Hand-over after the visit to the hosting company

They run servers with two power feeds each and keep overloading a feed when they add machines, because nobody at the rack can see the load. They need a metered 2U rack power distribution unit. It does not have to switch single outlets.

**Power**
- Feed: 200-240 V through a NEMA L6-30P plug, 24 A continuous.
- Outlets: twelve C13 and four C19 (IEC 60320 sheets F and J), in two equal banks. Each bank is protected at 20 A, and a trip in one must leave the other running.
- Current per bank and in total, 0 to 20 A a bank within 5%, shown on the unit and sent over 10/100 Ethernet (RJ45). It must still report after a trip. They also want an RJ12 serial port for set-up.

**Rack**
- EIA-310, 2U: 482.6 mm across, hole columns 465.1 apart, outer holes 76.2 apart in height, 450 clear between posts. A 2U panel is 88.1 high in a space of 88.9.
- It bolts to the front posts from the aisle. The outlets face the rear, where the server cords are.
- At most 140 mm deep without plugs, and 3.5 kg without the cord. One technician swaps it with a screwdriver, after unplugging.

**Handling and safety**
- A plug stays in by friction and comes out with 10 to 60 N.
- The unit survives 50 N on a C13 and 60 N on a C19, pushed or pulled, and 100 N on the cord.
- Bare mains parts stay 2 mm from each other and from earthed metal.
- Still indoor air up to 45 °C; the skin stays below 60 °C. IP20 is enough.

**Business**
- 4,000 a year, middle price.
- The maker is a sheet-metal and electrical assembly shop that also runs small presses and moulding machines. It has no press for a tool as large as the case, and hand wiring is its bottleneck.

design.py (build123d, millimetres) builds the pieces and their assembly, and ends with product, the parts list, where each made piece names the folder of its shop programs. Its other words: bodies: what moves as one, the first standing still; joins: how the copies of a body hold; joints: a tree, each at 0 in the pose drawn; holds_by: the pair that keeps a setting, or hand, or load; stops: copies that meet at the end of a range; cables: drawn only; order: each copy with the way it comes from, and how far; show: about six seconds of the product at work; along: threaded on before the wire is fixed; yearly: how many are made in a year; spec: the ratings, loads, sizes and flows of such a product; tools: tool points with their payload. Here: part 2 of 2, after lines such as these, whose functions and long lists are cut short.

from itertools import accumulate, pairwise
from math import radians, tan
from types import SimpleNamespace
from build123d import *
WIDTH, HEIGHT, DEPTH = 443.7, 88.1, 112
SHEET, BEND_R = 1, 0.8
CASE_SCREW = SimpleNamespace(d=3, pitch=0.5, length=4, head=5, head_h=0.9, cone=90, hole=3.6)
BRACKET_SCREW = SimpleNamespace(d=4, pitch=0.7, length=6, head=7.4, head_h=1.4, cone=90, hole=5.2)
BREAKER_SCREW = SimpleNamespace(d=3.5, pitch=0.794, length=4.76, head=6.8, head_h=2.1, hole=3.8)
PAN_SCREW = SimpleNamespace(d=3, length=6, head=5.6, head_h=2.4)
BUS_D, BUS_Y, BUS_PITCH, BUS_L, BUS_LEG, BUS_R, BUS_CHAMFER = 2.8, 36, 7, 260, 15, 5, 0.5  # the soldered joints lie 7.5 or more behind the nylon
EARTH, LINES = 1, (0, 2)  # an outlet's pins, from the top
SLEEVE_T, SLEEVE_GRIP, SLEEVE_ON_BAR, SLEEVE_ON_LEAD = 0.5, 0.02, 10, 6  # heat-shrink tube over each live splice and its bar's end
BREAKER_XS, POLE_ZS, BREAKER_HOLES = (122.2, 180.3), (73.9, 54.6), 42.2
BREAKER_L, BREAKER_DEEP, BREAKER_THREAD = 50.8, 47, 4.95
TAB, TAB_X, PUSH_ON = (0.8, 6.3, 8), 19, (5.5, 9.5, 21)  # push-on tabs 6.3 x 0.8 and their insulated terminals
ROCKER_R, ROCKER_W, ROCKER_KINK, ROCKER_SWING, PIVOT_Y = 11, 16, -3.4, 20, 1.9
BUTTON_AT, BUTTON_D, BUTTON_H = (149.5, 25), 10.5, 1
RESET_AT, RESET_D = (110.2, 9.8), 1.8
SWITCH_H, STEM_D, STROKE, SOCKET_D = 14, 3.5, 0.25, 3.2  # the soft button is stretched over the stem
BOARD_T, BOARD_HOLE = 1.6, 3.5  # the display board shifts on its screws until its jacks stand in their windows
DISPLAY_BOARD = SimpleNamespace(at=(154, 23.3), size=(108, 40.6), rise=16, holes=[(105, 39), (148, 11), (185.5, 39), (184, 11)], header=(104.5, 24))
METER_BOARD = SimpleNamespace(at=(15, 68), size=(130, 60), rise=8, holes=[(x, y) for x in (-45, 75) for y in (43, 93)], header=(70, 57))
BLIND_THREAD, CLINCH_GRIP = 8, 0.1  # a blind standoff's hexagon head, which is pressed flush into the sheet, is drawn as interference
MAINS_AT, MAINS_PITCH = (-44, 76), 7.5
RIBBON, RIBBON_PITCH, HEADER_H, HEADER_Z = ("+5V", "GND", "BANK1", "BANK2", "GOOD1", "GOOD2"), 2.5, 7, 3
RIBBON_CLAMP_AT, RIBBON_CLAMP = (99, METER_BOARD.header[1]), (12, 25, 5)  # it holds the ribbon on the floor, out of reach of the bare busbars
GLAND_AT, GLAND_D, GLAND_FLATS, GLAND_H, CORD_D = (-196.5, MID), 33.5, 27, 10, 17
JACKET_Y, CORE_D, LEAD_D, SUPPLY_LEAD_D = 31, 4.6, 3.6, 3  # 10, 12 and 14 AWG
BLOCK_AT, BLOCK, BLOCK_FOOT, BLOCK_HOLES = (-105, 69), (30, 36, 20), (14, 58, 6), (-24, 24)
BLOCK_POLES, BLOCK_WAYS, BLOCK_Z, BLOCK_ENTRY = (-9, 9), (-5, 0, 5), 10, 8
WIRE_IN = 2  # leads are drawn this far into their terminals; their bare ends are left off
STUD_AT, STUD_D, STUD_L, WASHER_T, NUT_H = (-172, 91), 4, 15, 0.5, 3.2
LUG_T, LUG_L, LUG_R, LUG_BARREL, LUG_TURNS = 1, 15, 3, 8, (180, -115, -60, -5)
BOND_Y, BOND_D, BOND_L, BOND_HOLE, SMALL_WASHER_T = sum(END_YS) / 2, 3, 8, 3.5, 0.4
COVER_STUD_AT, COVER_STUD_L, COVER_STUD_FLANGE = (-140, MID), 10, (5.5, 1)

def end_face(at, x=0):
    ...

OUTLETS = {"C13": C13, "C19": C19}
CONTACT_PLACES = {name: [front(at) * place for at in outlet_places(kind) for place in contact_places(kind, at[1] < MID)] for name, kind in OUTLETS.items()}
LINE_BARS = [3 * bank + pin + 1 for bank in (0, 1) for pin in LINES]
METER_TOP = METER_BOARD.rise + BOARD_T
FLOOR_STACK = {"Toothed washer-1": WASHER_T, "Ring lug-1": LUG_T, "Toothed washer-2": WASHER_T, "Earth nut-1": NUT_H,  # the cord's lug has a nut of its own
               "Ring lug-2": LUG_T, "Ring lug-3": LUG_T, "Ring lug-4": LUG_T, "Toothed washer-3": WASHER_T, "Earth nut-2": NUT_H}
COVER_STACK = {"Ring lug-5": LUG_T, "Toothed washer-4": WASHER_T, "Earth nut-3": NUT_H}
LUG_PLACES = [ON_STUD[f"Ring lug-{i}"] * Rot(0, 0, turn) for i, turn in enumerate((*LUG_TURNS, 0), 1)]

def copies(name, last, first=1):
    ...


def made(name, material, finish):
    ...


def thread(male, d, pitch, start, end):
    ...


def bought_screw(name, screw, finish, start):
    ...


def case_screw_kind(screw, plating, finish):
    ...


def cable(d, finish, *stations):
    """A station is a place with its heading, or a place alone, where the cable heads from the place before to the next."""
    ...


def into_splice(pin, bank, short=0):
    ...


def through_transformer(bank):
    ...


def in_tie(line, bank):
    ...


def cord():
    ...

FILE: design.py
def earth_leads():
    """From the cord to the stud, with more slack than the lines, and from there to each bank and the cover"""
    x, z = GLAND_AT
    feed, *banks, to_cover, on_cover = [(place * end_face((0, LUG_R), LUG_L - WIRE_IN)).z_axis for place in LUG_PLACES]
    yield cable(CORE_D, "green plastic", ((x, JACKET_Y, z - 4), BEHIND), *CORE_WAYS[EARTH], (feed.position, -feed.direction))
    for bank, lug in enumerate(banks):
        yield cable(LEAD_D, "green plastic", (lug.position, lug.direction), *EARTH_WAYS[bank], into_splice(EARTH, bank))
    yield cable(LEAD_D, "green plastic", (to_cover.position, to_cover.direction), *COVER_WAY, (on_cover.position, -on_cover.direction))

def line_leads(line, finish):
    """One line: cord to terminal block, block to supplies and breakers, breakers to banks. The second passes the transformers, and its bare ends draw out of them"""
    x, z = GLAND_AT[0] + 3 - 6 * line, GLAND_AT[1] + 2
    y, block_z, tab_y = BLOCK_AT[1] + BLOCK_POLES[line], SHEET + BLOCK_Z, SHEET + BREAKER_DEEP + PUSH_ON[2] - WIRE_IN
    inlet, way_out = (BLOCK_AT[0] + side * (BLOCK[0] / 2 - WIRE_IN) for side in (-1, 1))
    *to_banks, to_supplies = [((way_out, y + way, block_z), RIGHT) for way in BLOCK_WAYS]
    yield cable(CORE_D, finish, ((x, JACKET_Y, z), BEHIND), *CORE_WAYS[LINES[line]], ((inlet, y, block_z), RIGHT))
    yield cable(SUPPLY_LEAD_D, finish, to_supplies, ((MAINS_AT[0] - 4, MAINS_AT[1] + (line - 0.5) * MAINS_PITCH, METER_TOP + 4), RIGHT))
    for bank, breaker_x in enumerate(BREAKER_XS):
        load_tab, feed_tab = [(breaker_x + side * TAB_X, tab_y, POLE_ZS[line]) for side in (-1, 1)]
        up, over, on = FEED_WAYS[line][bank]
        yield cable(LEAD_D, finish, to_banks[bank], up, over, *through_transformer(bank) * line, in_tie(line, bank), on, (feed_tab, BEFORE))
        yield cable(LEAD_D, finish, (load_tab, BEHIND), *LOAD_WAYS[line][bank], into_splice(LINES[line], bank, SLEEVE_ON_LEAD), into_splice(LINES[line], bank))


def ribbon():
    """Rated 300 V. From the meter board's header through its clamp on the floor, under the mains leads, to the display board's"""
    (x0, y0), (x1, z1) = METER_BOARD.header, DISPLAY_BOARD.header
    for i in range(len(RIBBON)):
        step = (i - (len(RIBBON) - 1) / 2) * RIBBON_PITCH
        clamped = [((RIBBON_CLAMP_AT[0] + side * RIBBON_CLAMP[0] / 2, y0 + step, SHEET + RIBBON_CLAMP[2] / 2), RIGHT) for side in (-1, 1)]
        yield cable(RIBBON_PITCH / 2, "grey plastic", ((x0 + HEADER_H, y0 + step, METER_TOP + HEADER_Z), RIGHT), *clamped,
                    ((116, 44 + step * 0.7, 16 - step * 0.7), (0, -1, 1)), ((x1, DISPLAY_BOARD.rise + BOARD_T + HEADER_H, z1 - step), BEFORE))


def outlet_joins():
    joins = []
    for name, kind in OUTLETS.items():
        for i in range(2 * len(kind.xs)):
            row = i // len(kind.xs)
            joins += [[f"{name} housing-{i + 1}", "Chassis-1", "snap"], [f"{name} insert-{i + 1}", f"{name} housing-{i + 1}", "snap"]]
            joins += [[f"{name} contact-{3 * i + pin}", f"Busbar-{3 * row + pin}", "solder"] for pin in (1, 2, 3)]
    return joins


def put(names, way=None, travel=20):
    step = {"put": [names] if isinstance(names, str) else names}
    return {**step, "from": way, "travel": travel} if way else step


def outlet_steps():
    steps = []
    for name, kind in OUTLETS.items():
        for i in range(1, 2 * len(kind.xs) + 1):
            steps += [{"group": f"{name} {i}", "steps": [put(f"{name} housing-{i}"), put(copies(f"{name} contact", 3 * i, 3 * i - 2), BEHIND, 30), put(f"{name} insert-{i}", BEHIND, 15)]},
                      put(f"@{name} {i}", BEFORE, 40)]
    return steps


RIGHT, LEFT, BEFORE, BEHIND, ABOVE, BELOW = (1, 0, 0), (-1, 0, 0), (0, -1, 0), (0, 1, 0), (0, 0, 1), (0, 0, -1)
SIDES = (RIGHT, LEFT)

# Places that the leads pass: clear of each other, of edges and of the ribbon
CORE_WAYS = [[(-179, 54, 37), (-139, 60, 16)], [(-210, 76, 34), (-212, 91, 24), (-204, 94, 10)], [(-184, 65, 38), (-149, 76, 19)]]
EARTH_WAYS = [[(-181, 68, 17)], [(-164, 70, 13)]]
COVER_WAY = [(-120, 102, 7), (-94, 103, 15), (-97, 104, 40)]
FEED_WAYS = [[[(-42, 65, 32), (50, 80, 39), (134, 90, 55)], [(-42, 70, 33), (50, 86, 39), (167, 96, 49)]],
             [[(-42, 75, 30), (23, 70, 30), (123, 86, 19)], [(-42, 81, 30), (18, 85, 31), (171, 96, 34)]]]
U_TURNS = [[((105, 80, z), BEHIND), ((94, 91, z), LEFT), ((83, 80, z), BEFORE)] for z in POLE_ZS]
LOAD_WAYS = [[U_TURNS[0], [(149, 86, 63), (113, 78, 41)]], [U_TURNS[1], [(144, 87, 47), (107, 79, 29)]]]

STEEL, PAINT, NYLON = "galvanised steel DX51D", "#4a4b50 paint", "#505153 plastic"  # where the paint is masked, the zinc keeps the earth path from rusting
BREAKER = "hydraulic-magnetic circuit breaker, two-pole, 20 A 250 V, flat rocker"
TACT = "tactile switch 6 x 6 x 14, 3.5 N, 50 mA 12 V"
NETWORK = "RJ45 jack, upright, 10/100 Base-TX, with magnetics, shield, two pegs and two green and orange LEDs"
SERIAL = "RJ12 jack, upright, with two pegs"
PLUG = "NEMA L6-30P plug 30 A 250 V, moulded on a cord of 3 x 10 AWG"
SMALL_WASHER = {"bought": "toothed washer DIN 6798 A 3.2", "material": "spring steel", "finish": "zinc steel", "grams": 0.06}
CLINCHED = [*copies("Standoff", 4), *copies("Block stud", 2), *copies("Bonding stud", 2), "Earth stud-1"]
SLEEVES = dict(zip(copies("Splice sleeve", 4), LINE_BARS))
LIVE = ["Meter board-1", *[f"{name}-{i}" for name in ("Busbar", "Splice") for i in LINE_BARS],
        *[f"{name} contact-{i + 1}" for name, places in CONTACT_PLACES.items() for i in range(len(places)) if i % 3 != EARTH]]
BOARD_PARTS = ["LED display-1", *copies("Bank LED", 3), *copies("Switch", 2), "Network jack-1", "Serial jack-1"]

product = {
    "name": "Metered 2U rack PDU",
    "yearly": 4000,
    "pieces": {
        **made("Chassis", STEEL, PAINT), **made("Rib", STEEL, PAINT), **made("Cover", STEEL, PAINT),
        **made("End plate", STEEL, PAINT), **made("Rack bracket", STEEL, PAINT),
        **made("C13 housing", "PA6-GF30 V0", NYLON), **made("C13 insert", "PA6-GF30 V0", NYLON), **made("C13 contact", "phosphor bronze", "tin"),
        **made("C19 housing", "PA6-GF30 V0", NYLON), **made("C19 insert", "PA6-GF30 V0", NYLON), **made("C19 contact", "phosphor bronze", "tin"),
        **made("Busbar", "copper", "tin"),
        **made("Display window", "PC V0", "clear"), **made("Button", "TPE", "#e4e4e4 plastic"), **made("Barrier", "PC V0", "black plastic"),
        **made("Display board", "FR4", "green plastic"), **made("Meter board", "FR4", "green plastic"),

        "Breaker": {"bought": BREAKER, "material": "PBT-GF30 V0", "finish": NYLON, "grams": 125,  # its threads are in brass inserts
                    "threads": [thread(False, BREAKER_SCREW.d, BREAKER_SCREW.pitch, (x, z - POLE_ZS[0], -SHEET), (x, z - POLE_ZS[0], -SHEET - BREAKER_THREAD))
                                for x in (-BREAKER_HOLES / 2, BREAKER_HOLES / 2) for z in POLE_ZS]},
        "Rocker": {"bought": BREAKER, "material": "PC V0", "finish": "#66676b plastic", "grams": 4},
        "LED display": {"bought": "LED display, two digits of 10 mm, green, 0.2 W, on a spacer", "material": "PC V0", "finish": "white plastic", "grams": 3},
        "Bank LED": {"bought": "LED 3 mm red and green, two leads, 10 mA, on a spacer", "material": "PC V0", "finish": "white plastic", "grams": 0.3},
        "Switch": {"bought": TACT, "material": "PA6-GF30 V0", "finish": "black plastic", "grams": 0.3},
        "Switch plunger": {"bought": TACT, "material": "PA6-GF30 V0", "finish": "black plastic", "grams": 0.1},
        "Network jack": {"bought": NETWORK, "material": "PBT-GF30 V0", "finish": "#2a2a2a plastic", "grams": 5},
        "Network jack contacts": {"bought": NETWORK, "material": "phosphor bronze", "finish": "gold"},
        "Network jack LED": {"bought": NETWORK, "material": "PC V0", "finish": "white plastic", "grams": 0.05},
        "Serial jack": {"bought": SERIAL, "material": "PBT-GF30 V0", "finish": "black plastic", "grams": 3},
        "Serial jack contacts": {"bought": SERIAL, "material": "phosphor bronze", "finish": "gold"},
        "Current transformer": {"bought": "current transformer 1000:1, 30 A", "material": "PBT-GF30 V0", "finish": "black plastic", "grams": 16},
        "Terminal block": {"bought": "terminal block, two poles, 1 in and 3 out, 40 A 600 V", "material": "PA6 V0", "finish": "grey plastic", "grams": 45},  # brass clamps in nylon
        "Block stud": {"bought": f"STUD M4x{STUD_L}"},
        "Block washer": {"bought": "ISO7089 M4"},
        "Block nut": {"bought": "ISO10511 M4"},
        "Push-on terminal": {"bought": "push-on terminal 6.3 x 0.8, fully insulated, 12 to 10 AWG, 24 A", "material": "PA6 V0", "finish": "yellow plastic", "grams": 1.7},  # tinned brass in nylon
        "Splice": {"bought": "parallel crimp splice, 10 mm2", "material": "copper", "finish": "tin", "grams": 1},
        "Splice sleeve": {"bought": "heat-shrink tube 8 to 2, flame-retardant, 600 V 125 C", "material": "cross-linked polyolefin", "finish": "black plastic", "grams": 0.3},
        "Ribbon clamp": {"bought": "flat cable clamp, latching, self-adhesive, for ribbon to 15 wide", "material": "PA6 V0", "finish": "white plastic", "grams": 1.4},
        "Cord gland": {"bought": "strain relief bushing, two-part snap-in cord clamp for round cord of 16 to 18 mm, double-D hole 30 x 24.5", "material": "PA6 V0", "finish": "black plastic", "grams": 10},
        "Cable tie": {"bought": "cable tie 3.6 x 100 on a self-adhesive base 19 x 19", "material": "PA6 V0", "finish": "white plastic", "grams": 1.2},
        "Plug": {"bought": PLUG, "material": "PVC", "finish": "black plastic", "grams": 110},
        "Plug blade": {"bought": PLUG, "material": "brass C260", "finish": "brass", "grams": 4},
        "Earth stud": {"bought": f"STUD M4x{STUD_L}"},
        "Cover stud": {"bought": f"weld stud ISO 13918 PT, M4 x {COVER_STUD_L}", "material": "mild steel S235", "finish": "copper",
                       "threads": [thread(True, STUD_D, 0.7, (0, 0, COVER_STUD_FLANGE[1]), (0, 0, COVER_STUD_L))]},
        "Toothed washer": {"bought": "toothed washer DIN 6798 A 4.3", "material": "spring steel", "finish": "zinc steel", "grams": 0.2},
        "Ring lug": {"bought": "ring terminal M4, 12 to 10 AWG", "material": "copper", "finish": "tin", "grams": 1.5},
        "Earth nut": {"bought": "ISO4032 M4"},
        "Earth screw": {"bought": "ISO7045 M3x6"},
        "Earth screw washer": SMALL_WASHER,
        "Bonding stud": {"bought": f"STUD M3x{BOND_L}"},
        "Bonding washer": SMALL_WASHER,
        "Bonding nut": {"bought": "ISO4032 M3"},
        "Board screw": {"bought": "ISO7045 M3x6"},
        "Standoff": {"bought": f"STANDOFF M3x{METER_BOARD.rise}"},
        "Blind standoff": {"bought": f"blind self-clinching standoff M3 x {DISPLAY_BOARD.rise}", "material": "steel", "finish": PAINT,  # its head lies flush and is painted over
                           "threads": [thread(False, PAN_SCREW.d, 0.5, (0, 0, DISPLAY_BOARD.rise), (0, 0, DISPLAY_BOARD.rise - BLIND_THREAD))]},
        "Clinch nut": {"bought": "CLINCH M4"},
        "Panel screw": case_screw_kind(CASE_SCREW, "nickel plated", "nickel"),
        "Case screw": case_screw_kind(CASE_SCREW, "black zinc plated", "black zinc steel"),
        "Bracket screw": case_screw_kind(BRACKET_SCREW, "black zinc plated", "black zinc steel"),
        "Breaker screw": bought_screw("pan head cross-recess screw 6-32 x 3/16", BREAKER_SCREW, "nickel", 0),
    },
    "bodies": {"case": ["Chassis-1"], "rocker 1": ["Rocker-1"], "rocker 2": ["Rocker-2"], "button": ["Switch plunger-1", "Button-1"], "reset": ["Switch plunger-2"]},
    "joins": [
        *outlet_joins(),
        *[[name, "Chassis-1", "press"] for name in CLINCHED + copies("Blind standoff", 4)],
        ["Rib-1", "Chassis-1", "weld"],  # laser fillets along the tabs' edges, where the zinc can get out
        ["Cover stud-1", "Cover-1", "weld"],  # capacitor discharge: the back stays unmarked
        ["Cord gland-1", "Chassis-1", "snap"],
        *[[name, f"End plate-{i // 4 + 1}", "press"] for i, name in enumerate(copies("Clinch nut", 8))],
        *[[name, "Display board-1", "solder"] for name in BOARD_PARTS],
        *[[name, "Meter board-1", "solder"] for name in copies("Current transformer", 2)],
        *[[f"Splice-{i}", f"Busbar-{i}", "crimp"] for i in range(1, 7)],
        *[[name, f"Splice-{bar}", "press"] for name, bar in SLEEVES.items()],  # shrunk on
        *[[name, f"Breaker-{i // 4 + 1}", "press"] for i, name in enumerate(copies("Push-on terminal", 8))],  # a spring clip with a detent
        ["Button-1", "Switch plunger-1", "press"], ["Display window-1", "Chassis-1", "glue"],
        ["Barrier-1", "Chassis-1", "glue"], ["Cable tie-1", "Chassis-1", "glue"], ["Ribbon clamp-1", "Chassis-1", "glue"],  # self-adhesive
    ],
    "joints": [
        *[{"name": f"breaker {i}", "type": "hinge", "on": "case", "moves": f"rocker {i}", "at": (x, PIVOT_Y, POLE_ZS[0]), "axis": ABOVE,
           "range": [0, ROCKER_SWING], "holds_by": [f"Breaker-{i}", f"Rocker-{i}"]} for i, x in enumerate(BREAKER_XS, 1)],
        *[{"name": name, "type": "slide", "on": "case", "moves": body, "at": (x, 0, z), "axis": BEHIND, "range": [0, STROKE]}
          for name, body, (x, z) in (("select", "button", BUTTON_AT), ("reset", "reset", RESET_AT))],
    ],
    "stops": [*[{"joint": f"breaker {i}", "at": at, "between": [f"Rocker-{i}", f"Breaker-{i}"]} for i in (1, 2) for at in (0, ROCKER_SWING)],
              *[{"joint": name, "at": at, "between": [f"Switch plunger-{i}", f"Switch-{i}"]} for i, name in enumerate(("select", "reset"), 1) for at in (0, STROKE)]],
    "cables": [cord(), *earth_leads(), *line_leads(0, "black plastic"), *line_leads(1, "red plastic"), *ribbon()],
    "order": [  # the wiring has no steps: splices, lugs and push-on terminals go in with their leads crimped on
        put("Chassis-1"),
        put("Rib-1", BEHIND), put(copies("Blind standoff", 4), BEFORE), put(CLINCHED, BELOW),  # the chassis is coated before the floor's studs go in
        *outlet_steps(),
        put("Ribbon clamp-1", ABOVE, 90),
        *[step for i in range(1, 7) for step in (
            {"group": f"bus {i}", "steps": [put(f"Busbar-{i}"), put(f"Splice-{i}", BEHIND), *[{"put": [name], "along": f"Busbar-{i}"} for name, bar in SLEEVES.items() if bar == i]]},
            put(f"@bus {i}", RIGHT if i in LINE_BARS else LEFT, BUS_L + 10))],
        put("Display window-1", BEHIND),
        {"group": "display", "steps": [
            put("Display board-1"), put(["LED display-1", *copies("Bank LED", 3)], BEFORE),
            *[put([f"Switch-{i}", f"Switch plunger-{i}"], BEFORE) for i in (1, 2)],
            put(["Network jack-1", "Network jack contacts-1", *copies("Network jack LED", 2)], BEFORE),
            put(["Serial jack-1", "Serial jack contacts-1"], BEFORE), put("Button-1", BEFORE)]},
        {"put": ["@display"], "path": [(0, 20, 0), (0, 0, 90)]}, put(copies("Board screw", 4), BEHIND),
        {"put": ["Barrier-1"], "path": [(0, 0, 10), (0, 10, 0), (0, 0, 80)]},
        {"group": "meter", "steps": [put("Meter board-1"), put(copies("Current transformer", 2), ABOVE)]},
        {"put": ["@meter"], "path": [(0, 10, 0), (0, 0, 90)]}, put(copies("Board screw", 8, 5), ABOVE),
        *[put([f"Breaker-{i}", f"Rocker-{i}"], BEHIND, 120) for i in (1, 2)], put(copies("Breaker screw", 8), BEFORE),
        put("Terminal block-1", ABOVE, 90), put(copies("Block washer", 2), ABOVE), put(copies("Block nut", 2), ABOVE),
        put(copies("Push-on terminal", 8), BEHIND),
        put("Cable tie-1", ABOVE, 90),
        put("Cord gland-1", BEFORE, 30),
        put(["Plug-1", *copies("Plug blade", 3)], ABOVE),  # the bushing is closed round the cord and goes in with it
        *[put(name, ABOVE) for name in FLOOR_STACK],
        put("Earth screw washer-1", BEFORE), put("Earth screw-1", BEFORE),
        *[step for i in (1, 2) for step in (
            {"group": f"end {i}", "steps": [put(f"End plate-{i}"), put(copies("Clinch nut", 4 * i, 4 * i - 3), SIDES[2 - i])]}, put(f"@end {i}", ABOVE, 90))],
        put(copies("Panel screw", 8), BEFORE), put(copies("Case screw", 4), BELOW),
        *[{"put": [f"Bonding {name}-{i}"], "path": [(0, 0, 10), (-side * 15, 0, 0), (0, 70, 0)]} for i, side in ((1, 1), (2, -1)) for name in ("washer", "nut")],
        {"group": "cover", "steps": [put("Cover-1"), *[put(name, BEFORE) for name in ("Cover stud-1", *COVER_STACK)]]},
        put("@cover", BEHIND, 120), put(copies("Case screw", 7, 5), BELOW), put(copies("Case screw", 14, 8), ABOVE),
        *[step for i, side in enumerate(SIDES, 1) for step in (put(f"Rack bracket-{i}", side), put(copies("Bracket screw", 4 * i, 4 * i - 3), side))],
    ],
    "show": [{"light": True, "seconds": 1}, {"move": {"breaker 1": ROCKER_SWING}, "seconds": 1}, {"move": {"breaker 2": ROCKER_SWING}, "seconds": 1},
             {"move": {"select": STROKE}, "seconds": 0.5}, {"move": {"select": 0}, "seconds": 0.5}, {"move": {"breaker 1": 0, "breaker 2": 0}, "seconds": 2}],
    "spec": {
        "volts": 208, "ip": 20, "size": [None, None, HEIGHT],
        "watts": 4992,  # the volt-amperes that it passes on; its own loss is about 10 W
        "grams": 2500,
        "mates": [["Rack bracket-1", "rack 19 2U"], ["C13 housing-1", "C13"], ["C19 housing-1", "C19"], ["Network jack-1", "RJ45 jack"]],
        "swap": {"pull": BEHIND, "grip": "Rack bracket-1", "tools": True},
        "amps": {"Busbar-1": 20, "C13 contact-1": 12, "C19 contact-1": 16},
        "live": dict.fromkeys(LIVE, 240),
        "loads": [{"on": "C13 housing-1", "newtons": 50, "way": BEFORE}, {"on": "C19 housing-1", "newtons": 60, "way": BEFORE}, {"on": "Cord gland-1", "newtons": 100, "way": BEFORE},
                  {"on": "C13 insert-1", "newtons": 50, "way": BEHIND}, {"on": "C19 insert-1", "newtons": 60, "way": BEHIND}],
    },
}
